**Kick-off: mobile moxibustion robot**

A distributor that equips and services acupuncture clinics wants a moxibustion robot: a collaborative arm on a wheeled cart that holds a smouldering moxa stick over the patient and takes away the smoke. Today a nurse holds the stick by hand for the whole session, in the smoke. We plan 100 a year.

What the clinics need:
- One nurse rolls it from room to room, through doors 900 mm wide. Mass at most 120 kg.
- In its treatment pose it stays upright when pushed sideways at the arm's elbow with 15% of its weight.
- Reach at least 800 mm from the shoulder. Payload 5 kg at the tool flange, tool included. Joint speed 180°/s. It returns to a taught point within ±0.5 mm.
- Other tools must fit later, so the flange is ISO 9409-1-50-4-M6.
- It burns the clinics' own sticks, 40 mm in diameter and 45 mm long, which leave about 20 cm³ of ash. The nurse loads them without tools and never handles a lit one.
- Skin stays below 43 °C. No ember reaches the patient, and no finger reaches hot metal.
- After an emergency stop the arm holds still, yet one hand can move the head off the patient.
- No visible smoke in the room.
- Supply 230 V, 800 W. Indoor use, wiped down daily.
- The distributor's technicians exchange the arm on site within an hour, with hand tools.

Factory cost should stay under €16,000.

We have our own machining, sheet-metal work, welding, printing and assembly. Our usual suppliers cover castings, forgings, extrusions, plastic and rubber mouldings, springs, gears, circuit boards, coatings and catalogue drive parts.

**Design reasoning**

**1. The shoulder carries the hardest case**

The nozzle must stand square to a curved back and turn about its own axis, so I use six axes. A three-axis gantry cannot tilt the nozzle, and one that spans a couch would not pass the door.

The links are 425 and 395 mm, and the wrist adds 102 mm: 922 mm of reach. With the arm level, 5 kg asks 5 × 9.81 × 0.922 = 45 Nm of J2. The arm's own weight adds about 90 Nm by estimate, so J2 must hold 135 Nm. J3 needs roughly 55 Nm and J4 about 14 Nm.

**2. Two joint sizes for six axes**

One size would be cheapest to make, but neither size does it all. The small joint averages 27 Nm, too little for J2 and J3. Large joints in the wrist would add 1.7 kg of bought parts each: 5.2 × 9.81 × 0.85 m = 43 Nm more at J2, or 178 Nm in all. So J1 to J3 are large and J4 to J6 small. Each size is then made 300 times a year, which helps the cost aim.

| | Large | Small |
|---|---|---|
| Motor, rated | 2 Nm | 0.38 Nm |
| Strain wave reducer, 100:1: rated / average / peak | 87 / 140 / 204 Nm | 16 / 27 / 37 Nm |
| Motor through reducer, at 70% efficiency | 140 Nm | 27 Nm |
| Brake × 100 | 200 Nm | 35 Nm |

Both motors run at 3,000 rpm, which is 180°/s at the joint. Each brake holds its load and, friction in the reducer apart, slips just below the reducer's peak. Crossed rollers in the reducer carry the link. A 19-bit absolute encoder on each output steps by 0.0007°, or 0.01 mm at full reach. A second encoder on the rotor serves the motor.

**3. Wires inside, smoke outside**

A thin tube, fixed to each output, runs back through the hollow rotor and keeps the harness off it. Its bore is 14 mm in the large joints and 8 mm in the small ones. The smoke hose is 18 mm in diameter and would need much larger reducers, so it runs outside. Three clamps and a wrist clip hold it; a rib in each clamp enters one groove of the hose.

**4. Castings at the corners, tubes between**

Housings, elbow and head body are sand-cast A356, machined at their seats, bores and ends. A large housing milled from solid would start as a block of about 5 kg, and die-casting tools don't pay at 300 a year. The straight links are 6061-T6 tube: 88 × 5 mm for the upper arm, 80 × 3.5 mm for the forearm. At 204 Nm the upper tube sees about 12 MPa at its row of screw holes, or 36 MPa with a notch factor of 3, against a fatigue strength of about 95 MPa, so its size follows from the 80 mm spigots at its ends and not from strength.

Links meet on round spigots, clocked by a pin and held by radial M4 screws. White silicone bands cover the screws at the turning joints and at the forearm's ends, and keep wiping water off them.

**5. A burner beside the wrist**

The stick has to drop in from above, but the wrist stands over the flange. The burner's axis therefore lies 111 mm to one side, which leaves 17.5 mm between its cap and the wrist's barrel.

The stick sinks by its own weight through a stainless guide with a 42 mm bore, so the ember always lies on the grate, 44 mm above the nozzle's tip. Below it a gauze cup with 0.25 mm openings holds 49 cm³ up to the grate, against 20 cm³ of ash. A guard with 3.95 mm slots lies 8 mm under the gauze. Slots of 6.3 mm would let in more air, but ISO 13857 asks for 20 mm behind them to keep fingers off; up to 4 mm it asks for only 2 mm. The draught is to be tested.

The heat must stay inside. The burner hangs in a PTFE nozzle from a plate 40 mm above the grate, with a 10 mm air gap round its liner. But the PTFE mouth ring clamps the gauze cup, at 250 °C by estimate against PTFE's limit of 260 °C, and the igniter's jet passes through it. The ring's temperature must be worked out before release; if it is too high, the ring's upper end must become stainless steel. Two thermopile arrays and two distance sensors in the nozzle's lip look 30° inward. The controller keeps 30 mm off the skin and lifts the head at 43 °C. That is too late, and after a stop nothing lifts it. The lift must start lower, by the sensors' error and the skin's further rise until the nurse, who must stay at hand, has swung the head away; both have to be measured.

**6. Lighting and parking in the deck**

The head dips into a port in the deck, where a 150 W hot-air igniter stands inside an ash bin. A slit silicone diaphragm closes round the nozzle. The igniter gets power only with the nozzle in the port and the air pump running.

**7. A narrow cabinet on wide legs**

In the treatment pose the centre of mass lies about 92 mm off the cart's middle. With castors under the narrow body, 260 mm apart, only 13 mm would remain to the tipping line: 10 N at the elbow. At 660 mm apart, with the wheels swung inward, 213 mm remain: 100 × 9.81 × 213 / 1,243 = 168 N. At 800 mm apart the wheels could stand 925 mm wide and miss the door.

Chassis, posts, top plate and riser are welded steel. The 114.3 × 3.6 mm riser sees about 6 MPa at 204 Nm. The base is 116 mm in diameter, no wider than J1, so the whole arm lifts out through the deck once hose and harness are unplugged and four M8 screws are undone from below.

Skirts and doors are bent or flat aluminium sheet. The hood is rotationally moulded polypropylene, since an injection tool of that size would eat the cost aim at 100 a year.

**8. Stopping without trapping the patient**

The stop button cuts the 48 V drive supply and the igniter, and the brakes close. A button sunk under the head then frees the three wrist brakes while it is held, over its own wire and without firmware. J1 to J3 stay locked.

**Making**
- Sand-cast and machined: housings, elbow, head body.
- Turned: base, caps, output flanges, motor plates, rotor shafts, cable tubes, tool flange, PTFE head parts.
- Faced and bored tube: upper arm, forearm.
- Laser-cut: support plates, skirts, doors, equipment panel, frame plates, grate, guard.
- Printed in PA12: hose clamps, collars, head cover, screen bezel, port ring.
- Moulded or spun outside: hood, diaphragm, ash bin.
- Bought: reducers, motors, brakes, encoders, bearings, supplies, controller, screen, filters, blower, igniter, castors.

**Assembly and service**
1. Bond stators and magnets; build each joint. Ring nuts clamp the encoder rings, so wearing parts can be changed.
2. Join the arm on the bench, threading the harness joint by joint.
3. Weld the frame; fit castors, equipment panel and filters, then hood, ash bin and port.
4. Lower the arm through the deck, bolt it from below and plug it in.
5. Mount head and hose, then skirts and doors. Calibrate; test earth, stop and heat limit.

**Check against the brief**

| Target | Verdict |
|---|---|
| 900 mm door | Met: 785 mm with the wheels swung outward and the arm folded in |
| 120 kg | About 100 kg by estimate; to be weighed |
| Push of 15% of weight | 168 N against 147 N by estimate; to be tested |
| Reach 800 mm | Met: 922 mm |
| Payload 5 kg | J2 needs about 135 of its 140 Nm by estimate, in slow work with the load's centre at the flange; a tilted wrist puts the flange 963 mm out and adds 2 Nm, so J2's load must be worked out from weighed parts before release; to be tested |
| 180°/s | The motors' rated speed gives it; under full load, within 800 W from the mains, to be tested |
| ±0.5 mm | To be tested |
| ISO flange | Met: four M6 and a 6 mm dowel on 50 mm, pilots of 63 and 31.5 mm; the collar of the head's socket is sunk in the recess's floor, since on top of it it would leave a solid pilot only 3 mm of the 6 mm depth |
| Stick and ash | Met: 40 mm in the guide's 42 mm bore; 49 cm³ for 20 cm³ of ash |
| Loading without tools | Met for the stick, by thumb screw and bayonet; the ash cup's ring has finger grips, to be tested with tar in its thread |
| No lit stick handled | It is lit in the port, through guard and gauze; to be tested |
| 43 °C; embers and fingers | Missed for 43 °C until the lift starts lower, as in section 5; for fingers the gauze lies 8 mm behind the guard's slots, where 2 mm are asked, but outside the port a hand can undo the ring or open the cap hot, so this is missed too until catches hold both shut; after these changes, all three to be tested |
| Stop, hold and release | Brakes hold 200 Nm against J2's 137 and 35 Nm against J4's 14; the hand's force on the freed wrist, and whether the head then sinks, have to be worked out; to be tested |
| Smoke; wiping | To be tested |
| 230 V, 800 W | 230 V met; the 1 kW drive supply alone can exceed 800 W, so the controller caps the mains draw at 800 W, which may slow loaded moves; power to be tested |
| Arm exchange in an hour | To be tested |
| €16,000 | Not costed: the parts list must be priced before release; served by two joint sizes, sand castings and the moulded hood |

Trade-offs I accept, and what they leave open:
- J2 works above its reducer's 87 Nm rating, which applies at 2,000 rpm, and relies on slow therapy moves; the reducer's life under them is still to be calculated. Fast moves at full load can reach its peak, so the controller limits acceleration to the 67 Nm that the level arm's 137 Nm, with the wrist tilted, leave under 204 Nm.
- The 5 kg includes the head. Another 5 kg on top of it would overload J2.
- Head and hose limit J6 to ±135°.
- Emptying the ash cup after each stick takes a cold burner. The controller keeps the head in the port until then; that wait has to be measured. With a slot alone the cup's ring would take a flat key each time, so it has six finger grips. They are 3 mm high, and the sensors' view passes 3.9 mm under the ring. At their 30 mm radius 10 N make 0.3 Nm, which presses the cup home with about 40 N; ring, guard, cup and ash weigh less than 1 N. The slot stays for a ring that tar holds fast. Outside the port, as after a stop, a hand could undo the ring while the burner is hot. That takes about six turns, so it won't happen by chance, but nothing prevents it. Ring and cap each need a catch that stays shut while the burner is hot, and the screen must warn until the wait is over.

The model below doesn't have the lower lift yet. It must be set before release, and so must the wait for a cold burner and the screen's warning. The two catches are missing as well.

design.py (build123d, millimetres) builds the pieces and their assembly, and ends with product, the parts list, where each made piece names the folder of its shop programs. Its other words: bodies: what moves as one, the first standing still; joins: how the copies of a body hold; joints: a tree, each at 0 in the pose drawn; couples: gears, screws, belts and cables; cables: drawn only; order: each copy with the way it comes from, and how far; show: about six seconds of the product at work; yearly: how many are made in a year; spec: the ratings, loads, sizes and flows of such a product; drives: what moves each axis; tools: tool points with their payload. Part 1 of 4:

FILE: design.py
"""Moxibustion therapy robot: a six-axis collaborative arm, a burner head and a smoke hose on a cart."""

import functools
import math
from types import SimpleNamespace

from build123d import *


# ================================================================ sizes
PITCH = {2: 0.4, 2.5: 0.45, 3: 0.5, 4: 0.7, 5: 0.8, 6: 1, 8: 1.25, 12: 1.75}
CLEARANCE = {2: 2.4, 2.5: 2.9, 3: 3.4, 4: 4.5, 5: 5.5, 6: 6.6, 8: 9}
CAP_HEAD = {2: 3.8, 2.5: 4.5, 3: 5.5, 4: 7, 5: 8.5, 6: 10, 8: 13}  # ISO 4762
SUNK_HEAD = {4: 8.96}  # ISO 10642
WIDE_HOLE = {4: 5.5, 5: 6.6}  # for screws into the welded frame and the moulded hood
DRAFT = 1.5  # on sand castings
SUNK_BELOW = 0.32  # a countersunk head lies this far under a round face
PILOT_PLAY, GLUE_PLAY, BEARING_GRIP, REAM_STOCK, GAP = 0.04, 0.06, 0.01, 0.2, 0.5


def around(circle, count, z=0, start=0, up=True):
    """Places on a bolt circle. Screws and drills go in along each place's -z."""
    return [Rot(0, 0, start + 360 * k / count) * Pos(circle / 2, 0, z) * Rot(0 if up else 180, 0, 0) for k in range(count)]


def radial(diameter, count, z=0, start=0):
    """Places round a cylinder, for screws that point at its axis."""
    return [Rot(0, 0, start + 360 * k / count) * Pos(diameter / 2, 0, z) * Rot(0, 90, 0) for k in range(count)]


def lifted(places, by):
    return [place * Pos(0, 0, by) for place in places]


def flipped(places):
    return [place * Rot(180, 0, 0) for place in places]


def frame(origin, x, z):
    return Location(Plane(origin, x_dir=x, z_dir=z))


# ---- the arm's skeleton
DECK = 800
ARM_X, ARM_Y, SHOULDER_OVER_DECK, SHOULDER_OVER_MOUNT = 82, 300, 73, 152
UPPER_ARM, FOREARM, TOOL_LENGTH = 425, 395, 100
POSE = (4, 29.5, 92, -30, -13, -2)  # J1 to J6, from the upright arm
RANGE = (180, 90, 160, 175, 180, 360)  # of the bare arm; with head and hose on, the controller keeps J6 within 135 and the head off the cart and links
RATIO, JOINT_SPEED, PAYLOAD, SUPPLY_VOLTS = 100, 180, 5, 48

# ---- the two joint modules: z along the barrel toward the cap, x along the branch
RING_WALL, RING_GAP, RING_LENGTH, CAP_SPIGOT, BAND_STRETCH = 2.5, 3.5, 4.4, 1.5, 1.5
BOARD_T, SUPPORT_T, UPPER_STANDOFF, ENCODER_RING_T, ENCODER_HEAD_T, RING_NUT_T = 1.6, 2, 5, 3, 3, 2
ENCODER_SHIM = (6, 3, 1)  # DIN 988, 0 to 2 thick in steps of 0.1: chosen by depth gauge, it sets the output encoder's gap to 0.5 +-0.1
WAVE_WASHER_T, BEARING_LIP, SHAFT_FLAT, PLATE_SUNK, OUTPUT_PILOT_H = 0.8, 1.4, 1, 2, 3
SLEEVE_WALL, SLEEVE_PLAY, SLEEVE_PROUD, TIE_HOLE, TUBE_SHOULDER, RING_NUT_PITCH = 0.4, 0.2, 0.5, 3.2, 1, 0.5
SPIGOT_PIN, PIN_Z, PIN_PROUD, PIN_SLOT = (4, 10), 4, 2.5, (4.06, 6.5, 3)  # the pin that clocks a spigot; its slot, wide, long and deep
DOWEL_GRIP, DOWEL_PLAY = 0.02, 0.1  # the output dowel is pressed into the output flange, flush with the floor of its cup, and slides into the reducer
STANDOFF_START, TUBE_SOCKET_ANGLE, MOTOR_ANGLE, SIGNAL_ANGLES = 60, 120, 210, (275, 85, 328)  # the last: brake, rotor encoder, output encoder
MOTOR_SOCKET, SIGNAL_SOCKET, SIGNAL_NOTCH, BUS_D, WIRE_BEND = (5, 12, 8), (3.5, 8, 3), 2.5, 2.5, 3.3  # sockets: radial, across, high
MOTOR_PINS = ((-3.8, 1.6), (0, 1.6), (3.8, 1.6))  # across, drill


def joint_size(**sizes):
    """Works the stack of a module out from its lengths, from the output face to the cap."""
    j = SimpleNamespace(**sizes)
    j.offset = j.branch - j.face
    j.cup_floor = j.face + j.spigot_length
    j.output = j.cup_floor + j.cup_floor_t
    j.reducer_rear = j.output + j.reducer_length
    j.seal_z = j.reducer_rear + GAP
    j.front_bearing = j.seal_z + j.seal[1] + GAP
    j.front_top = j.front_bearing + j.bearing[2]
    j.motor_z = j.front_top - (j.bearing_boss[1] if j.bearing_boss else 0)  # on a boss, the front bearing reaches into the winding
    j.stack_z = j.motor_z + GAP + j.winding
    j.plate_z = j.stack_z + j.stack + j.winding + GAP
    j.plate_top = j.plate_z + j.plate_t
    j.rear_floor = j.plate_z + PLATE_SUNK
    j.rear_bearing = j.plate_top - BEARING_LIP - WAVE_WASHER_T - j.bearing[2]
    j.brake_top = j.plate_top + j.brake[1]
    j.rotor_nut_z = j.brake_top + GAP + ENCODER_RING_T
    j.shaft_top = j.rotor_nut_z + RING_NUT_T
    j.shaft_tip = j.output + OUTPUT_PILOT_H + GAP
    j.board_z = j.plate_top + j.standoff
    j.board_top = j.board_z + BOARD_T
    j.support_z = j.board_top + UPPER_STANDOFF + ENCODER_SHIM[2]
    j.output_ring_z = j.support_z - ENCODER_HEAD_T - GAP - ENCODER_RING_T
    j.tube_nut_z = j.support_z + SUPPORT_T
    j.tube_bearing_z = j.tube_nut_z - j.tube_bearing[2]
    j.tube_top = j.tube_nut_z + RING_NUT_T
    j.ring_bore = j.barrel - 2 * RING_WALL
    j.cup_d = j.ring_bore + GAP
    j.head_d = j.cup_d - 2 * j.head_sunk  # the joint screws bear close to the spigot, so that they are sheared and not bent
    j.cap_seat = j.top - CAP_SPIGOT
    j.nose_d = j.bearing[0] - 1
    j.tip_d = j.nose_d - 2 * SHAFT_FLAT
    j.tube_nut_d = j.tube[0] + 2.8
    j.tube_bore = j.tube[0] - 2 * j.tube[1]
    j.spigot = Pos(j.branch, 0, 0) * Rot(0, 90, 0)  # the branch's face, z outward
    j.radial_start = 180 / j.screws
    j.spigot_holes = radial(j.spigot_d, j.screws, j.spigot_length / 2, j.radial_start)
    j.pin_hole = radial(j.spigot_d, 1, PIN_Z)[0]
    j.reducer_holes = around(j.reducer_circle, j.bolts, j.reducer_seat, 180 / j.bolts, up=False)
    j.output_holes = around(j.output_circle, j.bolts, j.output, up=False)
    j.output_dowel = around(j.output_circle, 1, j.output, 180 / j.bolts, up=False)
    j.plate_holes = around(j.plate_circle, 4, j.plate_z, 45)
    j.cap_holes = around(j.cap_circle, 4, j.cap_seat, 45)
    j.brake_holes = around(j.brake_circle, 3, j.plate_top)
    j.standoff_holes = around(j.standoff_circle, 3, j.plate_top, STANDOFF_START)
    j.lead_hole = around(2 * j.motor_lead_r, 1, j.plate_top, MOTOR_ANGLE)
    j.rotor_head_holes = [Rot(0, 0, a) * Pos(j.brake_circle / 2, 0, j.brake_top) for a in (42, 78)]
    j.output_head_holes = around((j.output_head_d + j.tube_bearing[1] + 1) / 2, 2, j.support_z, 30)
    j.way_x = math.sqrt(((j.rear_bore - j.way_d) / 2 - 0.1) ** 2 - j.way_y**2)
    j.cable_ways = [Pos(j.way_x, side * j.way_y, j.rear_floor) for side in (1, -1)]
    edge, deep = j.board_d / 2, j.harness_socket[0]
    over = lambda angle, r: Rot(0, 0, angle) * Pos(r, 0, j.board_top)  # every socket is on top of the board; the leads from below rise in notches of its rim
    j.harness_mouth = j.harness_rise - WIRE_BEND * BUS_D  # the plug of the incoming harness goes in from the side
    j.harness_sockets = [over(0, j.harness_mouth - deep / 2), over(TUBE_SOCKET_ANGLE, edge - deep / 2 - 2)]
    j.motor_socket = [over(MOTOR_ANGLE, edge - MOTOR_SOCKET[0] / 2 - 2)]
    j.signal_sockets = [over(angle, r) for angle, r in zip(SIGNAL_ANGLES, (edge - 6.5, edge - 6.5, j.output_head_d / 2 + 12))]
    j.stud = j.board_m + 2
    j.tie_r = j.output_head_d / 2 + 4.5
    j.tie = Rot(0, 0, TUBE_SOCKET_ANGLE) * Pos(j.tie_r, 0, j.support_z + SUPPORT_T)
    j.harness_foot = Vector(edge - deep / 2 - 2, 0, j.board_top + j.harness_socket[2])  # from its plug the harness rises through the tie to its bend over the tube
    j.harness_bend = Vector(-0.1 * j.tube[0], 0, j.cap_roof + GAP)
    return j


LARGE = joint_size(
    name="Large", barrel=116, top=64, end=-59, face=-74, branch_d=112, branch=64, blend=6,
    cap_top=84, cap_edge=79, dish_d=94, dish=2.5, cap_circle=104, cap_screw=(3, 20), cap_counterbore=6, cap_grip=14,
    cap_bore=96, cap_roof=79, spigot_d=80, spigot_length=13, spigot_bore=58, screws=8, radial_screw=(4, 12), head_sunk=11, bolts=12, cup_floor_t=5,
    pocket_d=34, pocket_z=11, pocket_x=44, way_d=9, way_y=6, rear_bore=106, boss_d=7.2, corner_r=5.5, bearing_boss=(46, 2),
    # The reducer's 87 Nm are rated at 2000 rpm. Slow work may average 140 Nm, which the motor holds for good: 2 Nm x 100 x 0.7.
    # The level arm asks 109 Nm of J2 with the head, and 135 Nm with 5 kg in its place.
    reducer="high-torque long-cup strain wave reducer size 25 100:1, 87 Nm rated, 140 average, 204 peak, hollow, with input bearing and crossed-roller output bearing", rated=87, peak=204,
    reducer_length=46, reducer_seat=-28, reducer_flange=(107, 10), reducer_d=85, flexspline_d=63, wave_length=12,
    reducer_circle=96, reducer_screw=(4, 20), output_circle=48, output_screw=(5, 12), output_pilot=28, dowel=(4, 8),
    bearing=(25, 37, 7), bearing_name="BEARING 6805", ring_split=28.8, seal=(32, 4), shaft_bore=19, shoulder_d=28, lip_d=31,
    tube=(17, 1.5), tube_grip=0.05, tube_bearing=(17, 23, 4), tube_bearing_name="6703",
    motor="frameless BLDC motor 80 x 34, 48 V 620 W, 2 Nm (6 peak), 3000 rpm", stator_d=80, stator_bore=49, stack=24, winding=5, motor_lead_r=36.5,
    plate_d=96, plate_t=6, plate_circle=88, plate_screw=(3, 12),
    brake=(64, 14), brake_name="spring-applied friction brake 24 V 9 W, 2 Nm", brake_circle=56, brake_screw=(3, 20),
    standoff=20, standoff_circle=84, board_m=3, board_d=94, rotor_ring_d=44, output_ring_d=30, output_head_d=36,
    wire_d=2.4, lanes=(-2.6, 0, 2.6), motor_lead_d=2, lead_hole_d=6, harness_rise=43.75, motor_notch=234,
    harness_socket=(7, 20, 8), harness_pins=((-7, 2.4), (-2.2, 2.4), (2, 0.9), (4.5, 0.9), (7, 0.9)), harness_amps=(35, 60),
    board_loads=(13, 21, 64),  # A to the motor, A to the joints beyond (all that the supply gives), ohms of the brake
    grams=dict(fixed=950, output=400, wave=150, stator=610, rotor=170, brake=240, disc=30, washer=1.2))
SMALL = joint_size(
    name="Small", barrel=80, top=41, end=-45, face=-58, branch_d=77, branch=44, blend=4,
    cap_top=59, cap_edge=55.5, dish_d=64, dish=1.5, cap_circle=70, cap_screw=(2.5, 16), cap_counterbore=5, cap_grip=11,
    cap_bore=63, cap_roof=55, spigot_d=64, spigot_length=12.5, spigot_bore=46, screws=6, radial_screw=(4, 12), head_sunk=0, bolts=8, cup_floor_t=3.5,
    pocket_d=24, pocket_z=1, pocket_x=28.5, way_d=7, way_y=4.5, rear_bore=72, boss_d=6.4, corner_r=4.5, bearing_boss=None,
    # A short-cup unit, as the 79 mm case of the long-cup one is too large for this barrel. The level wrist asks 14 Nm of J4; the drive limits its current to the peak.
    reducer="short-cup strain wave reducer size 17 100:1, 16 Nm rated, 27 average, 37 peak, hollow, with input bearing and crossed-roller output bearing", rated=16, peak=37,
    reducer_length=27, reducer_seat=-24, reducer_flange=(73, 7), reducer_d=60, flexspline_d=43, wave_length=9,
    reducer_circle=66, reducer_screw=(3, 12), output_circle=34, output_screw=(4, 10), output_pilot=20, dowel=(3, 6),
    bearing=(17, 26, 5), bearing_name="BEARING 6803", ring_split=19.9, seal=(22, 3), shaft_bore=12, shoulder_d=19.5, lip_d=22,
    tube=(10, 1), tube_grip=0.04, tube_bearing=(10, 15, 4), tube_bearing_name="6700",
    motor="frameless BLDC motor 52 x 19, 48 V 120 W, 0.38 Nm (1.1 peak), 3000 rpm", stator_d=52, stator_bore=32, stack=12, winding=3.5, motor_lead_r=25.5,
    plate_d=63, plate_t=5, plate_circle=58, plate_screw=(2.5, 10),
    brake=(44, 12), brake_name="spring-applied friction brake 24 V 3 W, 0.35 Nm", brake_circle=37, brake_screw=(2, 16),
    standoff=18, standoff_circle=55, board_m=2.5, board_d=62, rotor_ring_d=29, output_ring_d=20, output_head_d=24,
    wire_d=1.6, lanes=(-2.1, -0.4, 1.8), motor_lead_d=1.4, lead_hole_d=4.5, harness_rise=29.25, motor_notch=237,
    harness_socket=(6, 15, 8), harness_pins=((-5.4, 1.8), (-1.8, 1.8), (1, 0.7), (2.6, 0.7), (4.2, 0.7), (5.8, 0.7)), harness_amps=(15, 30),
    board_loads=(2.5, 5, 192),
    grams=dict(fixed=340, output=130, wave=55, stator=150, rotor=40, brake=95, disc=12, washer=0.5))

# ---- base, links and tool flange
BASE_BORE, BASE_ROOF, BASE_CIRCLE, BASE_SCREW = 72, 10, 92, (8, 25)  # no wider than the first joint, so that the whole arm drops through the deck
BASE_HEIGHT = SHOULDER_OVER_MOUNT + LARGE.face
BASE_HOLES, BASE_DOWELS = around(BASE_CIRCLE, 4, 0, 45, up=False), around(BASE_CIRCLE, 2, 0, 90)  # four M8 from below and two 8 mm dowels
BASE_DOWEL_DEPTHS, FLANGE_DOWEL_DEPTHS, FLANGE_THREAD = (10.5, 6), (8.5, 4), 10  # in the upper and the lower piece
BASE_DOWEL_HOLE, HEAD_DOWEL_HOLE = 8 + DOWEL_PLAY, 6 + DOWEL_PLAY  # base and head slide onto the dowels that stand in arm plate and tool flange
UPPER_TUBE_D, UPPER_TUBE_WALL, UPPER_TUBE_SCREW = 88, 5, (4, 12)
UPPER_TUBE_LENGTH = UPPER_ARM - 2 * LARGE.branch
COLLAR_D, COLLAR_RIM, COLLAR_LENGTH, COLLAR_TIP_D = 113, 12, 28, 92
FORE_TUBE_D, FORE_TUBE_WALL, ADAPTER_D, ADAPTER_INSIDE = 80, 3.5, 74, 20
ELBOW_REACH, ELBOW_WALL = 88, 5.5
ADAPTER_OUTSIDE = SMALL.end - SMALL.face
FORE_TUBE_LENGTH = FOREARM - SMALL.branch - ELBOW_REACH - 2 * ADAPTER_OUTSIDE
ADAPTER_PIN = (4, 6)  # clocks each bonded adapter in the tube and backs up its glue
ADAPTER_PIN_HOLE = radial(FORE_TUBE_D, 1, ADAPTER_OUTSIDE + 12, 90)[0]
FLANGE_D, FLANGE_RECESS, FLANGE_STEP, FLANGE_WAY = 63, (31.5, 6), 8, 20  # ISO 9409-1-50-4-M6
FLANGE_HOLES, FLANGE_DOWEL = around(50, 4, 0, 45, up=False), around(50, 1, 0, 0, up=False)
FLANGE_LENGTH = TOOL_LENGTH + SMALL.face
TOOL_SOCKET_M, TOOL_SOCKET_HOLE, TOOL_PLUG_END = 12, 12.5, -18  # the head's sensors plug into the middle of the flange
TOOL_SOCKET_SEAT, TOOL_SOCKET_TOP = (17, FLANGE_RECESS[1] + 3), 2 * FLANGE_STEP + 9  # the socket's collar is sunk in the recess's floor, so a tool's pilot has the full depth

# ---- hose and its clamps
HOSE_D, CLAMP_WIDTH, CLAMP_WALL, CLAMP_SLIT, SADDLE_WIDTH, KEEPER_T, KEEPER_GRIP = 18, 20, 4, 1, 34, 12, 6
HOSE_RIB = (16.4, 1.2)  # bore and width of the rib that enters one groove of the hose
UPPER_HOSE_R, FORE_HOSE_R = 60, 54
UPPER_CLAMPS, FORE_CLAMP = (103, 322), 320
LUG_OUT, LUG_LONG, LUG_SHORT, KEEPER_SCREW_Y = 10, 10, 5, 13
CLIP_ANGLE, CLIP_R, CLIP_T, CLIP_WALL, CLIP_TAB = -118, 59, 6, 3.5, (3, 20)

# ---- head: z up from the flange's face, x toward the burner
BURNER_X, BURNER_D, HEAD_END_D = 111, 110, 92
HEAD_TOP, HEAD_FLOOR, COVER_BOTTOM, BURNER_BOTTOM, COVER_END = 32, -8, -46, -64, 48
HEAD_CAP_D, HEAD_CAP_H, HEAD_CAP_R, HEAD_CAP_ROOF, HEAD_WALL, HEAD_EDGE_R = 107, 43, 24, 4.5, 2.5, 1.5
NOZZLE_FLANGE, NOZZLE_D, NOZZLE_LENGTH = (112, 6), 90, 78
BURNER_BORE, HEAD_CAST_WALL, NECK_D, NECK_H, HEAD_RECESS = 88, 5, 101, 14, 3
DUCT_Z, DUCT_D, HOSE_SOCKET = -30, 14, 12
COVER_THREAD = 7
NOZZLE_SEAT, NOZZLE_NECK, NOZZLE_BORE, NOZZLE_LIP = (96, 14.5), (95.6, 8), 80, (83, 5.5)  # the lip is a cone from that diameter, so deep
NOZZLE_CIRCLE, NOZZLE_SCREW, NOZZLE_GRIP, NOZZLE_COUNTERBORE = 103, (3, 10), 4, 6
MOUTH_THREAD, MOUTH_BORE, MOUTH_LIP, MOUTH_KEY, THROAT = (64, 2, 12), 56, (57, 3), (4, 2), 14.5  # M64 x 2; the key's slot, wide and deep; the nozzle's thread is as long as THROAT
MOUTH_GUARD, MOUTH_BARS = (58, 1.5, 2.5), (9, 1.5, 5.45)  # diameter, thickness, rim; number, width, pitch: no slot is wider than 4
MOUTH_GRIPS = (6, 16, 3, 59, 63.5)  # number, degrees long, height, inner and outer diameter: at any angle of the ring they stay above the sensors' view
LINER_D, LINER_WALL, HANGER_D, HANGER_T, SMOKE_SLOT = 60, 1, 94, 2, (5, 30)  # the last: width and half angle
MESH_CUP, MESH_T, MESH_RIM = (50, 24), 0.4, (61, 0.8, 3)  # the rim: diameter, sheet, height of the step that centres it
GRATE_T, GRATE_BAR, GRATE_OVER_TIP, GRATE_OVER_MESH, GUIDE_D, GUIDE_WALL, MOXA = 1.5, 2, 44, 2, 44, 1, (40, 45)
SENSOR, SENSOR_SUNK, SENSOR_SPREAD, SENSOR_LEAD_D, SENSOR_WAY, SENSOR_BUSH = (7, 6), 0.3, 13, 1.5, (3, 38), (6, 3.2)  # the way: diameter, radius; the bush: hole, bore
SENSOR_HUB, SENSOR_HUB_AT = (30, 20, 8), Pos(10, -22, COVER_BOTTOM + HEAD_WALL)
RELEASE_M, RELEASE_LENGTH, RELEASE_WELL = 16, 18, (21, 3)  # sunk in a well, so that nothing presses it by chance
RELEASE_AT = Pos(10, 24, COVER_BOTTOM + RELEASE_WELL[1]) * Rot(180, 0, 0)
BURNER = Pos(BURNER_X, 0, 0)
NECK_TOP = HEAD_TOP + NECK_H
NOZZLE_TIP, HANGER_Z = BURNER_BOTTOM - NOZZLE_LENGTH, BURNER_BOTTOM + NOZZLE_NECK[1]
MOUTH_Z, GRATE_Z = NOZZLE_TIP + NOZZLE_LIP[1], NOZZLE_TIP + GRATE_OVER_TIP
MESH_TOP = GRATE_Z - GRATE_OVER_MESH
MESH_Z = MESH_TOP - MESH_CUP[1]
NOZZLE_HOLES = around(NOZZLE_CIRCLE, 3, BURNER_BOTTOM, 60, up=False)
HANGER_HOLES, HANGER_BUSHES = around(87, 3, HANGER_Z), around(72, 2, HANGER_Z + HANGER_T, 90)
NECK_HOLES = radial(NECK_D, 4, HEAD_TOP + 8, 180)
CAP_SEAT, THUMB_SEAT = (2, 8), lifted(NECK_HOLES, 2)[0]
CAP_TWIST, CAP_SLOT_R, CAP_SLOT = 8, 2.5, [(12, 6.6), (0.7, 6.6), (0.7, -0.5), (-0.7, -0.5), (-0.7, 8), (12, 8)]  # the cap's bayonet: down and round from a screw's head
COVER_HOLES = [Pos(x, side * y, HEAD_FLOOR) * Rot(180, 0, 0) for x, y in ((30, 37), (-10, 36)) for side in (1, -1)]
CLIP_HOLE = radial(HEAD_END_D, 1, HEAD_TOP - 14, CLIP_ANGLE)
HEAD_CHIN = Pos(COVER_END, 0, COVER_BOTTOM) * Rot(0, 45, 0)
DUCT_HOLE = [Pos(COVER_END, 0, DUCT_Z) * Rot(0, -90, 0)]
WALL_BUSHES = [DUCT_HOLE[0] * Pos(0, side * 22, 0) for side in (1, -1)]
# A heat and a distance sensor lie in the nozzle's lip on each side, square to its cone: they look 30 degrees inward, with nothing of the robot in their field
SENSOR_ANGLES = [side + end * SENSOR_SPREAD for end in (-1, 1) for side in (90, 270)]
SENSOR_TILT = math.degrees(math.atan2(NOZZLE_LIP[1], (NOZZLE_LIP[0] - MOUTH_THREAD[0]) / 2))
SENSORS = [Rot(0, 0, angle) * Pos((NOZZLE_LIP[0] + MOUTH_THREAD[0]) / 4, 0, (NOZZLE_TIP + MOUTH_Z) / 2) * Rot(0, 180 + SENSOR_TILT, 0) for angle in SENSOR_ANGLES]
SENSOR_WAYS = [Rot(0, 0, angle) * Pos(SENSOR_WAY[1], 0, MOUTH_Z) * Rot(180, 0, 0) for angle in SENSOR_ANGLES]

# ---- cart
CART_FRONT, CART_REAR, CART_HALF, CART_TAPER, FRONT_R, REAR_R = -392, 445, 164, 1, 120, 140
SEAM, SEAM_R, EDGE_R, HOOD_WALL, HOOD_FLANGE = 620, 6, 45, 5, 26
DECK_FALL_Y, DECK_FALL_R = -70, 190
DECK_SEAM_Y, DECK_SEAM_R, DECK_SEAM = 155, 173, (1.5, 1.2)
ARM_HOLE = LARGE.barrel + 4
CONSOLE_SLOPE = 18
CONSOLE = Pos(0, -262.5, 797) * Rot(CONSOLE_SLOPE, 0, 0)
CONSOLE_ROWS = [  # height over the screen, half width, reach to the front, reach to the rear, fullness in front, fullness behind
    (-202, 215, 330, 260, 4.4, 2.7), (-162, 195, 280, 255, 4.4, 2.7), (-127, 172, 232, 246, 4.4, 2.7), (-102, 157, 197, 234, 4.4, 2.7),
    (-82, 148, 168, 217, 4.3, 2.7), (-64, 143, 143, 192, 4, 2.7), (-49, 140, 126, 163, 3.6, 2.8), (-36, 139, 116, 141, 3.2, 2.9),
    (-25, 139.5, 114, 128, 3, 3), (-17, 141, 116, 122, 3, 3), (-10, 141, 116.5, 117.5, 3, 3), (-4.5, 138, 113.5, 113.5, 3, 3),
    (-1.2, 133, 108.5, 108.5, 3, 3), (0, 126, 101.5, 101.5, 3.1, 3.1)]  # the shallow dish inside the rim lies in the bezel
BEZEL, BEZEL_LIP, BEZEL_SEAT, BEZEL_T, BEZEL_PLAY, WINDOW = (108, 82, 48), 4, 2.5, 5, 0.6, (91, 65, 36)  # half width, half height, corner
SCREEN, SCREEN_BAR_T, VESA = (190, 136, 22), 2, 75  # VESA 75
BEZEL_FOAM, SCREEN_FOAM, SCREEN_FOAM_WIDTH = (1.5, 1), (3, 2), 3  # free and squeezed
GLASS_Z = -BEZEL_T - SCREEN_FOAM[1]
SCREEN_BACK = Pos(0, 0, GLASS_Z - SCREEN[2])
VESA_HOLES = [SCREEN_BACK * Pos(x * VESA / 2, y * VESA / 2, 0) * Rot(180, 0, 0) for x in (1, -1) for y in (1, -1)]
SCREEN_BOSSES = [SCREEN_BACK * Pos(i * x, k * y, 0) * Rot(180, 0, 0) for x, y in ((99.5, 16), (35, 72.5)) for i in (1, -1) for k in (1, -1)]
# Four jack screws in the bar bear on the hood's inner face, however thick its wall has come out, and draw the bezel down on its gasket until it is flush
JACK_X, JACK_Y, JACK_SCREW, CLINCH_HOLE = 114, 88, (4, 35), 5.4
JACKS = [SCREEN_BACK * Pos(side * x, side * y, 0) for x, y in ((JACK_X, 0), (0, JACK_Y)) for side in (1, -1)]
STOP_AT, STOP_HOLE, STOP_SEAT = Pos(-132, -192, 776) * Rot(0, -76, 0), 22, 33
START_AT, START_HOLE, START_SEAT = Pos(-141, -226, 741) * Rot(0, -76, 0), 19, 27
PORT = Pos(-30, 40, DECK)
PORT_D, PORT_BORE, PORT_HEIGHT, PORT_SPIGOT, PORT_DEPTH, CLAMP_RING_T = 191, 146, 4, 176, 9, 3
DIAPHRAGM_D, DIAPHRAGM_T, DIAPHRAGM_DIP, DIAPHRAGM_EYE, SLIT_R, SLITS = 157, 2, 18, 18, 64, 6
DIAPHRAGM_SECTION = [(DIAPHRAGM_D, 1), (PORT_BORE - 6, 1), (DIAPHRAGM_EYE, 1 - DIAPHRAGM_DIP),
                     (DIAPHRAGM_EYE, 1 - DIAPHRAGM_DIP - DIAPHRAGM_T), (PORT_BORE - 5, 1 - DIAPHRAGM_T), (DIAPHRAGM_D, 1 - DIAPHRAGM_T)]
PORT_NOTCH, PORT_TWIST, PORT_LUGS = 10, 30, (90, 270)  # a bayonet under the deck, whose two pegs stop at the ends of their notches
PORT_LUG = (4.5, 3.2, 16)  # wide, thick, degrees long: they pass under the thickest moulded wall, 5.8
# The detents spring outward into the routed edge of the hole, so the wall's thickness doesn't count
PORT_CLICK, PORT_CLICK_SEAT, PORT_ARM = (4, 1.2, 24), 2, (2.5, 2, 15)  # wide, deep, degrees from the peg; their arms: thick, room behind, degrees long
PORT_HOLES = around(167, 4, -PORT_DEPTH, 45, up=False)
CASTOR_H, CASTOR_WHEEL, CASTOR_TRAIL, CHASSIS_T, LEG_WIDTH = 100, (75, 25), 25, 12, 70
CASTORS = [Pos(x, y, CASTOR_H) for x in (330, -330) for y in (-300, 390)]
CHASSIS_TOP = CASTOR_H + CHASSIS_T
PLATE_T, SKIRT_T, POST, POST_WALL, POST_YS, SKIRT_SCREW_Y = 10, 1.5, 40, 4, (-254, 282), 10
POST_LENGTH, POWDER = SEAM - PLATE_T - CHASSIS_TOP, 0.15  # the coats of post and skirt lie between them
SKIRT_BOTTOM, SKIRT_TOP, SKIRT_SCREW_ZS = CHASSIS_TOP + 1, SEAM - 1, (CHASSIS_TOP + 50, SEAM - 50)
MOUNT = DECK + SHOULDER_OVER_DECK - SHOULDER_OVER_MOUNT
RISER_D, RISER_WALL, ARM_PLATE_D, HARNESS_HOLE, KEY_HOLE = 114.3, 3.6, 130, 60, 15
RISER_LENGTH = MOUNT - PLATE_T - SEAM
PANEL_T, PANEL_FLANGE, PANEL_YS, PANEL_SCREW_X, PANEL_SCREW_YS = 2, 30, (-231, 255), 18, (-150, 150)
PANEL_SHIM = 1
PANEL_TOP = SEAM - PLATE_T - PANEL_SHIM
RAIL, RAIL_Y, RAIL_Z, RAIL_LENGTH = (35, 27, 7.5, 1), 92, 355, 180  # EN 60715 top hat: over the flanges, foot, height, sheet
ON_RAIL = ("Safety relay", "Igniter relay", "Contactor", "Bus fuse", "Diode module")
UNITS = {  # on the panel: y, z of the middle; width, height, depth
    "Drive supply": [(-82, 205, 295, 127, 41)], "Auxiliary supply": [(-122, 350, 215, 115, 30)], "Controller": [(-140, 490, 180, 120, 50)],
    "Safety relay": [(35, RAIL_Z, 22.5, 99, 120)], "Igniter relay": [(54.5, RAIL_Z, 14, 80, 90)], "Contactor": [(y, RAIL_Z, 45, 80, 75) for y in (85, 135)],
    "Bus fuse": [(169, RAIL_Z, 17.5, 80, 65)], "Diode module": [(13, RAIL_Z, 18, 90, 65)], "Backup supply": [(135, 208, 120, 170, 100)],
    "Brake chopper": [(95, 490, 120, 60, 25)], "Mains terminal": [(225, RAIL_Z, 50, 70, 30)], "Arm socket": [(215, 490, 60, 80, 45)], "Air pump": [(-8, 490, 60, 100, 50)]}
INLET_Z, INLET_CUTOUT, INLET_SCREW_X, BULKHEAD_Z, FITTING_M, ELBOW_M = 400, (28, 48), 20, 540, 20, 25
BIN_D, BIN_T, BIN_R, IGNITER_D, IGNITER_H, IGNITER_NOSE, IGNITER_M, IGNITER_BORE = 146, 0.8, 8, 24, 82, (12, 14), 16, 8
BIN_H = DECK - SEAM + 1 - DIAPHRAGM_T  # its rim seals against the silicone diaphragm
BIN_PIPE, GUARD_T, GUARD_HOLE, IGNITER_CAP_H = (34, 1.5, 86), 1.5, 14, 17  # pipe, guard and gauze cap shut the igniter in: only its jet comes out
FILTER_AT, FILTER_BOX, FILTER_WALL, FILTER_BOX_H = Pos(92, 40, 0) * Rot(0, 0, 90), (200, 100), 3, 155  # behind the right door, with the panel between it and the wiring
FILTER_LID_T, GASKET_T, GASKET_SQUEEZED = 10, 3, 2.5  # at 600 N on each wing nut the lid bows 0.2, so the gasket stays squeezed all round
FILTERS, TIE_ROD_X, TIE_ROD, EXHAUST_D = {"Carbon filter": 70, "HEPA filter": 55, "Fibre filter": 30}, FILTER_BOX[0] / 2 + 12, 200, 60
FILTER_LID_Z = CHASSIS_TOP + FILTER_BOX_H + 2 * GASKET_SQUEEZED
BLOWER_LEAD_HOLE, BLOWER_LEAD_D = Pos(-70, 40, CASTOR_H), 6
BLOWER, BLOWER_HOLES = (120, 32), around(150, 2, CASTOR_H, up=False)


def half_width(y):
    return CART_HALF + y * math.tan(math.radians(CART_TAPER))


def on_side(side, y, z):
    """A place on the cart's right (1) or left (-1) side, with z pointing outward."""
    return Pos(side * half_width(y), y, z) * Rot(0, 0, -side * CART_TAPER) * Rot(0, side * 90, 0)


POSTS = [Pos(side * half_width(y), y, CHASSIS_TOP) * Rot(0, 0, 90 - side * (90 + CART_TAPER)) * Pos(-SKIRT_T - POWDER - POST / 2, 0, 0) for y in POST_YS for side in (1, -1)]
POST_HOLES = [Pos(POST / 2, side * SKIRT_SCREW_Y, z - CHASSIS_TOP) * Rot(0, 90, 0) for z in SKIRT_SCREW_ZS for side in (1, -1)]
FRONT_SKIRT_HOLES, REAR_SKIRT_HOLES = ([on_side(side, y, z) for side in (1, -1) for z in SKIRT_SCREW_ZS] for y in (POST_YS[0] - SKIRT_SCREW_Y, POST_YS[1] + SKIRT_SCREW_Y))
DOOR_SPAN = (POST_YS[1] - POST_YS[0]) / math.cos(math.radians(CART_TAPER))
DOOR_HOLES = [Pos(end * (DOOR_SPAN / 2 - SKIRT_SCREW_Y), z - SKIRT_BOTTOM, SKIRT_T) for end in (1, -1) for z in SKIRT_SCREW_ZS]
DOORS = [Pos(side * half_width(sum(POST_YS) / 2), sum(POST_YS) / 2, SKIRT_BOTTOM) * Rot(0, 0, side * (90 - CART_TAPER)) * Rot(90, 0, 0) * Pos(0, 0, -SKIRT_T) for side in (1, -1)]
HOOD_HOLES = [Pos(x, y, SEAM) * Rot(180, 0, 0) for x, y in [*((side * round(half_width(y) - 16), y) for y in (-200, 10, 220) for side in (1, -1)), (0, CART_FRONT + 16), (0, CART_REAR - 16)]]
PANEL_FOOT_HOLES = [Pos(PANEL_SCREW_X, y, CHASSIS_TOP) for y in PANEL_SCREW_YS]
PANEL_HEAD_HOLES = [Pos(PANEL_SCREW_X, y, SEAM - PLATE_T) * Rot(180, 0, 0) for y in PANEL_SCREW_YS]
UNIT_AT = {name: [frame((0, y, z), (0, -1, 0), (-1, 0, 0)) for y, z, *_ in rows] for name, rows in UNITS.items()}
unit_holes = lambda name: [Pos(end * (UNITS[name][0][2] / 2 - 15), end * (UNITS[name][0][3] / 2 - 15), 0) * Rot(180, 0, 0) for end in (1, -1)]
UNIT_HOLES = [at * hole for name in UNITS if name not in ON_RAIL for at in UNIT_AT[name] for hole in unit_holes(name)]
RAIL_AT = frame((0, RAIL_Y, RAIL_Z), (0, -1, 0), (-1, 0, 0))
RAIL_HOLES = [Pos(end * (RAIL_LENGTH / 2 - 10), 0, 0) for end in (1, -1)]
on_rear = lambda x, z: frame((x, CART_REAR, z), (-1, 0, 0), (0, 1, 0))
INLET_HOLES = [on_rear(side * INLET_SCREW_X, INLET_Z) for side in (1, -1)]
FRAME_EARTHS = [Pos(x, y, CHASSIS_TOP) for x, y in ((-60, 240), (60, -330), (80, -200), (-120, -60))]  # from the inlet; to the front skirt and the two doors
REAR_EARTH, FRONT_EARTH = on_rear(0, INLET_Z - 55), frame((0, CART_FRONT, SKIRT_BOTTOM + 25), (1, 0, 0), (0, -1, 0))
DOOR_EARTH, LOCK_WASHER = Pos(-120, 25, SKIRT_T), (4.3, 8, 0.5)
SHEET_EARTHS = [REAR_EARTH, FRONT_EARTH, *[door * DOOR_EARTH for door in DOORS]]
TIE_RODS = [FILTER_AT * Pos(side * TIE_ROD_X, 0, 0) for side in (1, -1)]

# ---- where the links and joints stand
BASE = Pos(ARM_X, ARM_Y, MOUNT)
SHOULDER = BASE * Pos(0, 0, SHOULDER_OVER_MOUNT) * Rot(0, 0, POSE[0])
UPPER = SHOULDER * Rot(0, POSE[1], 0) * Pos(0, -LARGE.offset, 0)
FORE = UPPER * Pos(0, LARGE.offset, UPPER_ARM) * Rot(0, POSE[2], 0)
WRIST_1 = FORE * Pos(0, -SMALL.offset, FOREARM) * Rot(0, POSE[3], 0)
WRIST_2 = WRIST_1 * Pos(0, 0, SMALL.offset) * Rot(0, 0, POSE[4])
LARGE.at = [SHOULDER * Rot(0, 0, -90), UPPER * frame((0, 0, 0), (0, 0, 1), (0, -1, 0)), UPPER * frame((0, 0, UPPER_ARM), (0, 0, -1), (0, -1, 0))]
SMALL.at = [FORE * frame((0, 0, FOREARM), (0, 0, -1), (0, 1, 0)), WRIST_1 * frame((0, 0, 0), (0, 1, 0), (0, 0, -1)), WRIST_2 * frame((0, 0, 0), (0, 0, -1), (-1, 0, 0))]
TOOL = SMALL.at[2] * Pos(0, 0, -TOOL_LENGTH) * Rot(0, 0, 180 + POSE[5])
ELBOW_IN, ELBOW_OUT = frame((0, -LARGE.branch, 0), (0, 0, 1), (0, -1, 0)), Pos(0, 0, ELBOW_REACH)
LARGE.out = [spigot * Pos(0, 0, -LARGE.face) for spigot in (BASE * Pos(0, 0, BASE_HEIGHT), LARGE.at[0] * LARGE.spigot, FORE * ELBOW_IN)]
SMALL.out = [spigot * Pos(0, 0, -SMALL.face) for spigot in (SMALL.at[1] * SMALL.spigot, SMALL.at[2] * SMALL.spigot, TOOL * Pos(0, 0, FLANGE_LENGTH))]
UPPER_ENDS = [at * LARGE.spigot for at in LARGE.at[1:]]
FORE_ENDS = [FORE * ELBOW_OUT, SMALL.at[0] * SMALL.spigot]
FORE_TUBE_AT = FORE_ENDS[0] * Pos(0, 0, ADAPTER_OUTSIDE)
ADAPTER_PINS = [end * ADAPTER_PIN_HOLE for end in FORE_ENDS]
FORE_TUBE_HOLES = [FORE_TUBE_AT.inverse() * place for place in ADAPTER_PINS]
SPIGOT_PINS = [*[at * LARGE.spigot * LARGE.pin_hole for at in LARGE.at], *[at * SMALL.spigot * SMALL.pin_hole for at in SMALL.at], BASE * Pos(0, 0, BASE_HEIGHT) * LARGE.pin_hole,
               FORE * ELBOW_IN * LARGE.pin_hole, FORE * ELBOW_OUT * SMALL.pin_hole, TOOL * Pos(0, 0, FLANGE_LENGTH) * SMALL.pin_hole]
UPPER_CLAMP_AT = [UPPER * Pos(0, 0, z) * Rot(0, 0, 180) for z in UPPER_CLAMPS]
FORE_CLAMP_AT = FORE * Pos(0, 0, FORE_CLAMP) * Rot(0, 0, 180)


# ================================================================ features
def outline(*corners):
    """Half of a turned section, from (diameter, z) corners. A third number chamfers the corner, or rounds it if it is negative."""
    with BuildSketch(Plane.XZ) as half:
        with BuildLine():
            Polyline(*[(d / 2, z) for d, z, *_ in corners], close=True)
        make_face()
        for d, z, size in (corner for corner in corners if len(corner) == 3):
            vertex = half.vertices().sort_by_distance((d / 2, z, 0))[0]
            chamfer(vertex, size) if size > 0 else fillet(vertex, -size)
    return half.sketch


def turned(*corners):
    with BuildPart() as part:
        revolve(outline(*corners), Axis.Z)
    return part.part


def disc(diameter, z0, z1, mode=Mode.ADD):
    with Locations((0, 0, z0)):
        Cylinder(diameter / 2, z1 - z0, align=(Align.CENTER, Align.CENTER, Align.MIN), mode=mode)


def block(x0, x1, y0, y1, z0, z1, mode=Mode.ADD):
    with Locations((x0, y0, z0)):
        Box(x1 - x0, y1 - y0, z1 - z0, align=Align.MIN, mode=mode)


def drill(places, diameter, depth, counterbore=None, countersink=None, above=1):
    """Plain holes. A counterbore is (diameter, height over the place); a countersink has its diameter at the place."""
    mouth = [(diameter, above)]
    if counterbore:
        mouth = [(diameter, 0), (counterbore[0], 0), counterbore]
    if countersink:
        mouth = [(diameter, (diameter - countersink) / 2), *(mouth[1:] if counterbore else [(countersink + 2 * above, above)])]
    tool = turned((0, -depth), (diameter, -depth), *mouth, (0, mouth[-1][1]))
    with Locations(*places):
        add(tool, mode=Mode.SUBTRACT)


def tap_depth(screw, grip):
    """The thread goes two pitches past the tip of a screw (size, length) that passes through grip."""
    return math.ceil(2 * (screw[1] - grip + 2 * PITCH[screw[0]])) / 2


def tap(places, size, depth):
    """Blind threads, drilled two pitches deeper."""
    core, floor = size - PITCH[size], depth + 2 * PITCH[size]
    tool = turned((0, -floor - 0.18 * core), (core, -floor), (core, -depth), (size, -depth), (size, 0.5), (0, 0.5))
    with Locations(*places):
        add(tool, mode=Mode.SUBTRACT)


def ream(places, diameter, depth):
    """Blind holes for dowels, drilled a little deeper than they are reamed."""
    pilot, floor = diameter - REAM_STOCK, depth + 0.7
    with Locations(*places):
        add(turned((0, -floor - 0.18 * pilot), (pilot, -floor), (pilot, -depth), (diameter, -depth), (diameter, 0.5), (0, 0.5)), mode=Mode.SUBTRACT)


def ring(outside, bore, z0, z1):
    with BuildPart() as part:
        disc(outside, z0, z1)
        disc(bore, z0, z1, Mode.SUBTRACT)
    return part.part


def spigot(j):
    """The end that enters a joint's output flange or a link, standing on its shoulder."""
    length = j.spigot_length - 0.3
    return turned((0, 0), (j.spigot_d - PILOT_PLAY, 0), (j.spigot_d - PILOT_PLAY, length, 0.8), (0, length))


def spigot_threads(j, at):
    drill([at * place for place in j.spigot_holes], j.radial_screw[0], (j.spigot_d - j.spigot_bore) / 2 + 1)
    drill([at * j.pin_hole], SPIGOT_PIN[0], (j.spigot_d - j.spigot_bore) / 2 + 1)


def pin_slot(j, z=0):
    """The keyway in the mouth of a sleeve, at z, which the spigot's pin enters."""
    wide, long, deep = PIN_SLOT
    with BuildPart() as slot:
        block(j.spigot_d / 2 - deep, j.spigot_d / 2 + deep, -wide / 2, wide / 2, z, z + long)
        fillet(slot.edges().filter_by(Axis.Z), 1.5)
    return slot.part


def sunk_holes(j, diameter, z=0, sunk=0):
    """Countersunk holes on that diameter of a sleeve, sunk so far under its outside, over a spigot whose shoulder is at z."""
    size = j.radial_screw[0]
    seat = SUNK_HEAD[size] + 2 * SUNK_BELOW
    drill(radial(diameter, j.screws, z + j.spigot_length / 2, j.radial_start), CLEARANCE[size], (diameter - j.spigot_d) / 2 + 1, sunk and (seat, sunk + 1), seat)


def sunk_screws(j, diameter, z=0):
    return radial(diameter - 2 * SUNK_BELOW, j.screws, z + j.spigot_length / 2, j.radial_start)


def flatted_bore(j, z0, z1):
    """The bore of a hub that the rotor shaft drives by its flat."""
    with BuildPart() as bore:
        disc(j.nose_d, z0, z1)
        block(j.nose_d / 2 - SHAFT_FLAT, j.nose_d, -j.nose_d, j.nose_d, z0, z1, Mode.SUBTRACT)
    return bore.part


# ================================================================ joint modules
@functools.cache
def housing_skin(name, stock=0):
    """The barrel and its branch, blended; stock lengthens the three ends."""
    j = LARGE if name == "Large" else SMALL
    with BuildPart() as skin:
        with Locations(Rot(0, 0, 180)):
            disc(j.barrel, j.end - 20, j.top + 20)
        with Locations(Rot(0, 90, 0)):
            disc(j.branch_d, 0, j.branch + 20)
        fillet(skin.edges().filter_by(lambda e: e.geom_type not in (GeomType.LINE, GeomType.CIRCLE)), j.blend)
        block(-j.barrel, j.branch + stock, -j.barrel, j.barrel, j.end - stock, j.top + stock, Mode.INTERSECT)
    return skin.part


def rear_room(j):
    """The room under the cap, between the four bosses of its screws."""
    with BuildSketch() as room:
        Circle(j.rear_bore / 2)
        with PolarLocations(j.cap_circle / 2, 4, 45):
            Circle(j.boss_d / 2, mode=Mode.SUBTRACT)
        fillet([v for v in room.vertices() if abs(v.Y) > 1], j.corner_r)
    return room.sketch


def way_depth(j):
    """The cable ways go from the room under the cap into the pocket of the branch."""
    return j.rear_floor - j.pocket_z - j.pocket_d / 2 + 4


def housing(j):
    with BuildPart() as part:
        add(housing_skin(j.name))
        with Locations(j.spigot):
            add(spigot(j))
        skirt = j.reducer_flange[0] + 1
        boss = [(j.bearing_boss[0], j.front_top), (j.bearing_boss[0], j.motor_z)] if j.bearing_boss else []
        revolve(outline(  # seats of reducer, seal, front bearing, stator and motor plate
            (0, j.end), (skirt, j.end), (skirt, j.reducer_seat), (j.reducer_d, j.reducer_seat), (j.reducer_d, j.seal_z), (j.seal[0], j.seal_z),
            (j.seal[0], j.front_bearing), (j.bearing[1], j.front_bearing), (j.bearing[1], j.front_top), *boss, (j.stator_d - 2, j.motor_z), (j.stator_d - 2, j.stack_z),
            (j.stator_d, j.stack_z), (j.stator_d, j.plate_z), (j.plate_d, j.plate_z), (j.plate_d, j.top), (0, j.top)), Axis.Z, mode=Mode.SUBTRACT)
        extrude(Pos(0, 0, j.rear_floor) * rear_room(j), j.top, mode=Mode.SUBTRACT)
        disc(j.ring_bore, j.cap_seat, j.top, Mode.SUBTRACT)
        mouths = [(j.reducer_d, j.reducer_seat), (j.seal[0], j.seal_z), (j.bearing[1], j.front_top), (j.stator_d, j.plate_z)]
        chamfer([e for e in part.edges().filter_by(GeomType.CIRCLE) if any(abs(2 * e.radius - d) + abs(e.arc_center.Z - z) < 0.01 for d, z in mouths)], 0.3)
        with Locations(j.spigot):
            disc(j.spigot_bore, 0, j.spigot_length, Mode.SUBTRACT)
            with Locations((-j.pocket_z, 0, 0)):
                disc(j.pocket_d, j.pocket_x - j.branch, 0, Mode.SUBTRACT)
        drill(j.cable_ways, j.way_d, way_depth(j))
        spigot_threads(j, j.spigot)
        tap(j.reducer_holes, j.reducer_screw[0], tap_depth(j.reducer_screw, j.reducer_flange[1]))
        tap(j.plate_holes, j.plate_screw[0], tap_depth(j.plate_screw, j.plate_t))
        tap(j.cap_holes, j.cap_screw[0], tap_depth(j.cap_screw, j.cap_grip))
    return part.part


def dish_radius(j):
    return ((j.dish_d / 2) ** 2 + j.dish**2) / (2 * j.dish)


def cap_section(j):
    return outline((j.cap_bore, j.cap_seat, 0.3), (j.ring_bore - 0.1, j.cap_seat, 0.4), (j.ring_bore - 0.1, j.top + RING_GAP), (j.barrel, j.top + RING_GAP),
                   (j.barrel, j.cap_edge, -2.5), (j.dish_d + 2, j.cap_top), (0, j.cap_top), (0, j.cap_roof), (j.cap_bore, j.cap_roof, -1))


def cap(j):
    with BuildPart() as part:
        revolve(cap_section(j), Axis.Z)
        with BuildSketch(Plane.XZ):
            with BuildLine():
                dish = TangentArc((0, j.cap_top - j.dish), (j.dish_d / 2, j.cap_top), tangent=(1, 0))
                Polyline(dish @ 1, (0, j.cap_top), dish @ 0)
            make_face()
        revolve(axis=Axis.Z, mode=Mode.SUBTRACT)
        drill(lifted(j.cap_holes, j.cap_grip), CLEARANCE[j.cap_screw[0]], j.cap_grip, counterbore=(j.cap_counterbore, 10))
    return part.part

def output_flange_section(j, stock=0):
    """Stock is left for the reamer in the cable tube's seat."""
    bore, pilot, inside = j.tube[0] - stock, j.output_pilot - PILOT_PLAY, j.reducer_flange[0]
    return outline((j.spigot_d, j.face, 0.5), (j.cup_d, j.face, 0.5), (j.cup_d, j.end - GAP), (inside, j.end - GAP), (inside, j.output, 0.5), (pilot, j.output),
                   (pilot, j.output + OUTPUT_PILOT_H, 0.4), (bore, j.output + OUTPUT_PILOT_H, 0.3 + stock / 2), (bore, j.cup_floor), (j.spigot_d, j.cup_floor))


def output_flange(j):
    with BuildPart() as part:
        revolve(output_flange_section(j), Axis.Z)
        drill(lifted(j.output_holes, j.cup_floor_t), CLEARANCE[j.output_screw[0]], j.cup_floor_t)
        drill(lifted(j.output_dowel, j.cup_floor_t), j.dowel[0] - DOWEL_GRIP, j.cup_floor_t)
        sunk_holes(j, j.head_d, j.face, j.head_sunk)
        add(pin_slot(j, j.face), mode=Mode.SUBTRACT)
    return part.part


def shaft_section(j, stock=0):
    """Stock is what the lathe leaves on the two bearing seats and the two seal tracks. Each track is smaller than what passes over it."""
    nose, seat, hub, front = j.nose_d - PILOT_PLAY, j.bearing[0] + BEARING_GRIP + stock, j.shoulder_d - GLUE_PLAY, j.reducer_rear - j.wave_length
    collar, rear, tip = j.stack_z - GAP, j.rear_bearing + j.bearing[2] - GAP, j.tip_d - PILOT_PLAY + stock
    return outline((j.shaft_bore, j.shaft_tip), (tip, j.shaft_tip, 0.4 + stock / 2), (tip, front), (nose + stock, front, 0.4 + stock / 2), (nose + stock, j.front_bearing), (seat, j.front_bearing, 0.3),
                   (seat, j.front_top), (hub, j.front_top), (hub, collar - 2, -0.8), (hub + 3, collar - 2), (hub + 3, collar), (hub, collar), (hub, j.rear_bearing, 0.3),
                   (seat, j.rear_bearing), (seat, rear, 0.3), (nose, rear), (nose, j.shaft_top, 0.3), (j.shaft_bore, j.shaft_top))


def shaft_flats(j):
    """From and to along the shaft: for the wave generator, and for brake disc and encoder ring."""
    return [(j.reducer_rear - j.wave_length, j.reducer_rear - 1), (j.plate_top, j.shaft_top)]


def rotor_shaft(j):
    with BuildPart() as part:
        revolve(shaft_section(j), Axis.Z)
        for z0, z1 in shaft_flats(j):
            block((j.nose_d - PILOT_PLAY) / 2 - SHAFT_FLAT, j.nose_d, -j.nose_d, j.nose_d, z0, z1, Mode.SUBTRACT)
    return part.part


def motor_plate_section(j):
    rim, boss, floor = j.plate_d - PILOT_PLAY, j.bearing[1] + 5, j.plate_top - BEARING_LIP
    return outline((j.bearing[1], j.rear_bearing, 0.3), (boss, j.rear_bearing), (boss, j.plate_z), (rim, j.plate_z, 0.4), (rim, j.plate_top, 0.3),
                   (j.lip_d, j.plate_top), (j.lip_d, floor), (j.bearing[1], floor))


def motor_plate(j):
    with BuildPart() as part:
        revolve(motor_plate_section(j), Axis.Z)
        drill(lifted(j.plate_holes, j.plate_t), CLEARANCE[j.plate_screw[0]], j.plate_t)
        drill(j.brake_holes, j.brake_screw[0], j.plate_t)
        drill(j.standoff_holes, j.board_m, j.plate_t)
        drill(j.lead_hole, j.lead_hole_d, j.plate_t)
    return part.part


def cable_tube_section(j):
    """Pressed into the output flange up to its shoulder; at the far end a nut clamps encoder ring and bearing against the other shoulder."""
    seat, body, end, shoulder = j.tube[0] + j.tube_grip, j.tube[0] + TUBE_SHOULDER, j.tube[0] - BEARING_GRIP, j.output + OUTPUT_PILOT_H
    return outline((j.tube_bore, j.cup_floor), (seat, j.cup_floor, 0.4), (seat, shoulder), (body, shoulder), (body, j.output_ring_z), (end, j.output_ring_z), (end, j.tube_top, 0.3), (j.tube_bore, j.tube_top))


def cable_tube(j):
    with BuildPart() as part:
        revolve(cable_tube_section(j), Axis.Z)
    return part.part


def wire_sleeve(j):  # keeps the harness off the tube's edges
    return ring(j.tube_bore - SLEEVE_PLAY, j.tube_bore - SLEEVE_PLAY - 2 * SLEEVE_WALL, j.cup_floor - SLEEVE_PROUD, j.tube_top + SLEEVE_PROUD)


def support_plate(j, stock=0):
    """Holds the cable tube's bearing, whose outer ring also centres the encoder's head, and the harness tie. Stock is left for the reamer."""
    with BuildPart() as part:
        with BuildSketch() as plan:
            Circle(j.output_head_d / 2 + 1)
            with PolarLocations(j.standoff_circle / 4, 3, STANDOFF_START):
                SlotCenterToCenter(j.standoff_circle / 2, 2.6 * j.board_m + 0.5)
            with PolarLocations(j.tie_r / 2, 1, TUBE_SOCKET_ANGLE):
                SlotCenterToCenter(j.tie_r, TIE_HOLE + 4.5)
            fillet([v for v in plan.vertices() if abs(math.hypot(v.X, v.Y) - j.output_head_d / 2 - 1) < 0.01 and abs(v.Y) > 0.01], 3)
            Circle((j.tube_bearing[1] - stock) / 2, mode=Mode.SUBTRACT)
            with PolarLocations(j.tie_r, 1, TUBE_SOCKET_ANGLE):
                Circle(TIE_HOLE / 2, mode=Mode.SUBTRACT)
            with PolarLocations(j.standoff_circle / 2, 3, STANDOFF_START):
                Circle(CLEARANCE[j.board_m] / 2, mode=Mode.SUBTRACT)
            with Locations(*[(place.position.X, place.position.Y) for place in j.output_head_holes]):
                Circle(CLEARANCE[2] / 2, mode=Mode.SUBTRACT)
        extrude(amount=SUPPORT_T)
    return part.part


def board_plan(j):
    """A disc with a notch for each lead that comes from below."""
    with BuildSketch() as plan:
        Circle(j.board_d / 2)
        with Locations((j.harness_rise - 4, 0)):
            RectangleRounded(j.board_d, j.harness_socket[1] - 1, 2.5, align=(Align.MIN, Align.CENTER), mode=Mode.SUBTRACT)
        with PolarLocations((j.board_d + j.motor_lead_d) / 2, 1, j.motor_notch):
            Circle(3 * j.motor_lead_d, mode=Mode.SUBTRACT)
        for angle in SIGNAL_ANGLES[:2]:
            with PolarLocations(j.board_d / 2, 1, angle):
                Circle(SIGNAL_NOTCH, mode=Mode.SUBTRACT)
    return plan.sketch


def drive_board(j):
    with BuildPart() as part:
        with BuildSketch():
            add(board_plan(j))
            Circle(j.output_ring_d / 2 + 1, mode=Mode.SUBTRACT)
            with PolarLocations(j.standoff_circle / 2, 3, STANDOFF_START):
                Circle(j.board_m / 2 + 0.1, mode=Mode.SUBTRACT)
            for place, pins in zip(j.harness_sockets + j.motor_socket, (j.harness_pins, j.harness_pins, MOTOR_PINS)):
                middle = Vector(place.position.X, place.position.Y)
                for across, hole in pins:
                    with Locations(middle + across * Vector(-middle.Y, middle.X).normalized()):
                        Circle(hole / 2, mode=Mode.SUBTRACT)
        extrude(amount=BOARD_T)
    return part.part


def cap_ring(j):
    return ring(j.barrel, j.ring_bore, 0, RING_LENGTH)


def gap_band(j):
    return ring(j.barrel, j.cup_d - BAND_STRETCH, j.face + GAP, j.end - GAP)


def make_large_housing(): return housing(LARGE)
def make_small_housing(): return housing(SMALL)
def make_large_cap(): return cap(LARGE)
def make_small_cap(): return cap(SMALL)
def make_large_output_flange(): return output_flange(LARGE)
def make_small_output_flange(): return output_flange(SMALL)
def make_large_rotor_shaft(): return rotor_shaft(LARGE)
def make_small_rotor_shaft(): return rotor_shaft(SMALL)
def make_large_motor_plate(): return motor_plate(LARGE)
def make_small_motor_plate(): return motor_plate(SMALL)
def make_large_cable_tube(): return cable_tube(LARGE)
def make_small_cable_tube(): return cable_tube(SMALL)
def make_large_wire_sleeve(): return wire_sleeve(LARGE)
def make_small_wire_sleeve(): return wire_sleeve(SMALL)
def make_large_support_plate(): return support_plate(LARGE)
def make_small_support_plate(): return support_plate(SMALL)
def make_large_drive_board(): return drive_board(LARGE)
def make_small_drive_board(): return drive_board(SMALL)
def make_large_cap_ring(): return cap_ring(LARGE)
def make_small_cap_ring(): return cap_ring(SMALL)
def make_large_gap_band(): return gap_band(LARGE)
def make_small_gap_band(): return gap_band(SMALL)


# ---- the bought parts of a joint
def raceway(j, diameter):
    z = j.output + 6
    return [(diameter, z - 3), (diameter + 6, z), (diameter, z + 3)]


def reducer_case(j):
    (flange, thick), body, bore = j.reducer_flange, j.reducer_d - PILOT_PLAY, j.flexspline_d + 0.1
    with BuildPart() as part:
        revolve(outline((bore, j.output + 1), *raceway(j, bore), (bore, j.reducer_rear - 0.9), (bore - 12, j.reducer_rear - 0.9), (bore - 12, j.reducer_rear),
                        (body, j.reducer_rear, 0.5), (body, j.reducer_seat), (flange, j.reducer_seat), (flange, j.reducer_seat - thick), (body, j.reducer_seat - thick), (body, j.output + 1)), Axis.Z)
        drill(lifted(j.reducer_holes, thick), CLEARANCE[j.reducer_screw[0]], thick)
    return part.part


def flexspline(j):
    """With the output bearing's inner ring. The wave generator is captive between its step and the case's rear wall."""
    d, web, way, (step, end) = j.flexspline_d, j.output + 11, j.tip_d + 1, shaft_flats(j)[0]
    with BuildPart() as part:
        revolve(outline((j.output_pilot, j.output, 0.3), (d, j.output), *raceway(j, d), (d, end), (d - 2, end), (d - 2, step - 0.1), (d - 5, step - 0.1), (d - 5, web), (way, web),
                        (way, j.shaft_tip + j.seal[1] + GAP), (j.output_pilot, j.shaft_tip + j.seal[1] + GAP)), Axis.Z)
        drill(j.output_holes, j.output_screw[0], 9)
        drill(j.output_dowel, j.dowel[0] + DOWEL_PLAY, j.dowel[1] / 2)  # the reducer is ordered with this pin hole
    return part.part


def wave_generator(j):
    z0, z1 = shaft_flats(j)[0]
    with BuildPart() as part:
        disc(j.flexspline_d - 2.1, z0, z1)
        add(flatted_bore(j, z0, z1), mode=Mode.SUBTRACT)
    return part.part


def stator(j):
    d, bore, z0, z1 = j.stator_d - GLUE_PLAY, j.stator_bore, j.stack_z, j.stack_z + j.stack
    return turned((bore, z0), (bore + 1, z0), (bore + 1, z0 - j.winding, -1), (d - 2.6, z0 - j.winding, -1), (d - 2.6, z0), (d, z0),
                  (d, z1), (d - 2.6, z1), (d - 2.6, z1 + j.winding, -1), (bore + 1, z1 + j.winding, -1), (bore + 1, z1), (bore, z1))


def magnet_ring(j):
    return ring(j.stator_bore - 1, j.shoulder_d, j.stack_z - GAP, j.stack_z + j.stack + GAP)


def bearing_rings(sizes, split):
    bore, outside, width = sizes
    race = lambda d: [(d, 0), (d, width / 2 - 1), (d + 1, width / 2), (d, width / 2 + 1), (d, width)]
    return turned((bore, width), (bore, 0), *race(split)), turned((outside, width, 0.3), (outside, 0, 0.3), *race(split + 0.04))


def lip_seal(bore, outside, width):
    """Its lip looks toward -z, at the grease."""
    return turned((bore - 0.3, 0), (bore + 2, 0), (bore + 2, width - 1.2), (outside - 2, width - 1.2), (outside - 2, 0), (outside + 0.2, 0), (outside + 0.2, width), (bore + 1, width))


def ring_nut(size, outside):
    """Driven by the slots in its face."""
    with BuildPart() as part:
        add(ring(outside, size, 0, RING_NUT_T))
        block(-outside, outside, -0.8, 0.8, RING_NUT_T - 0.7, RING_NUT_T, Mode.SUBTRACT)
    return part.part
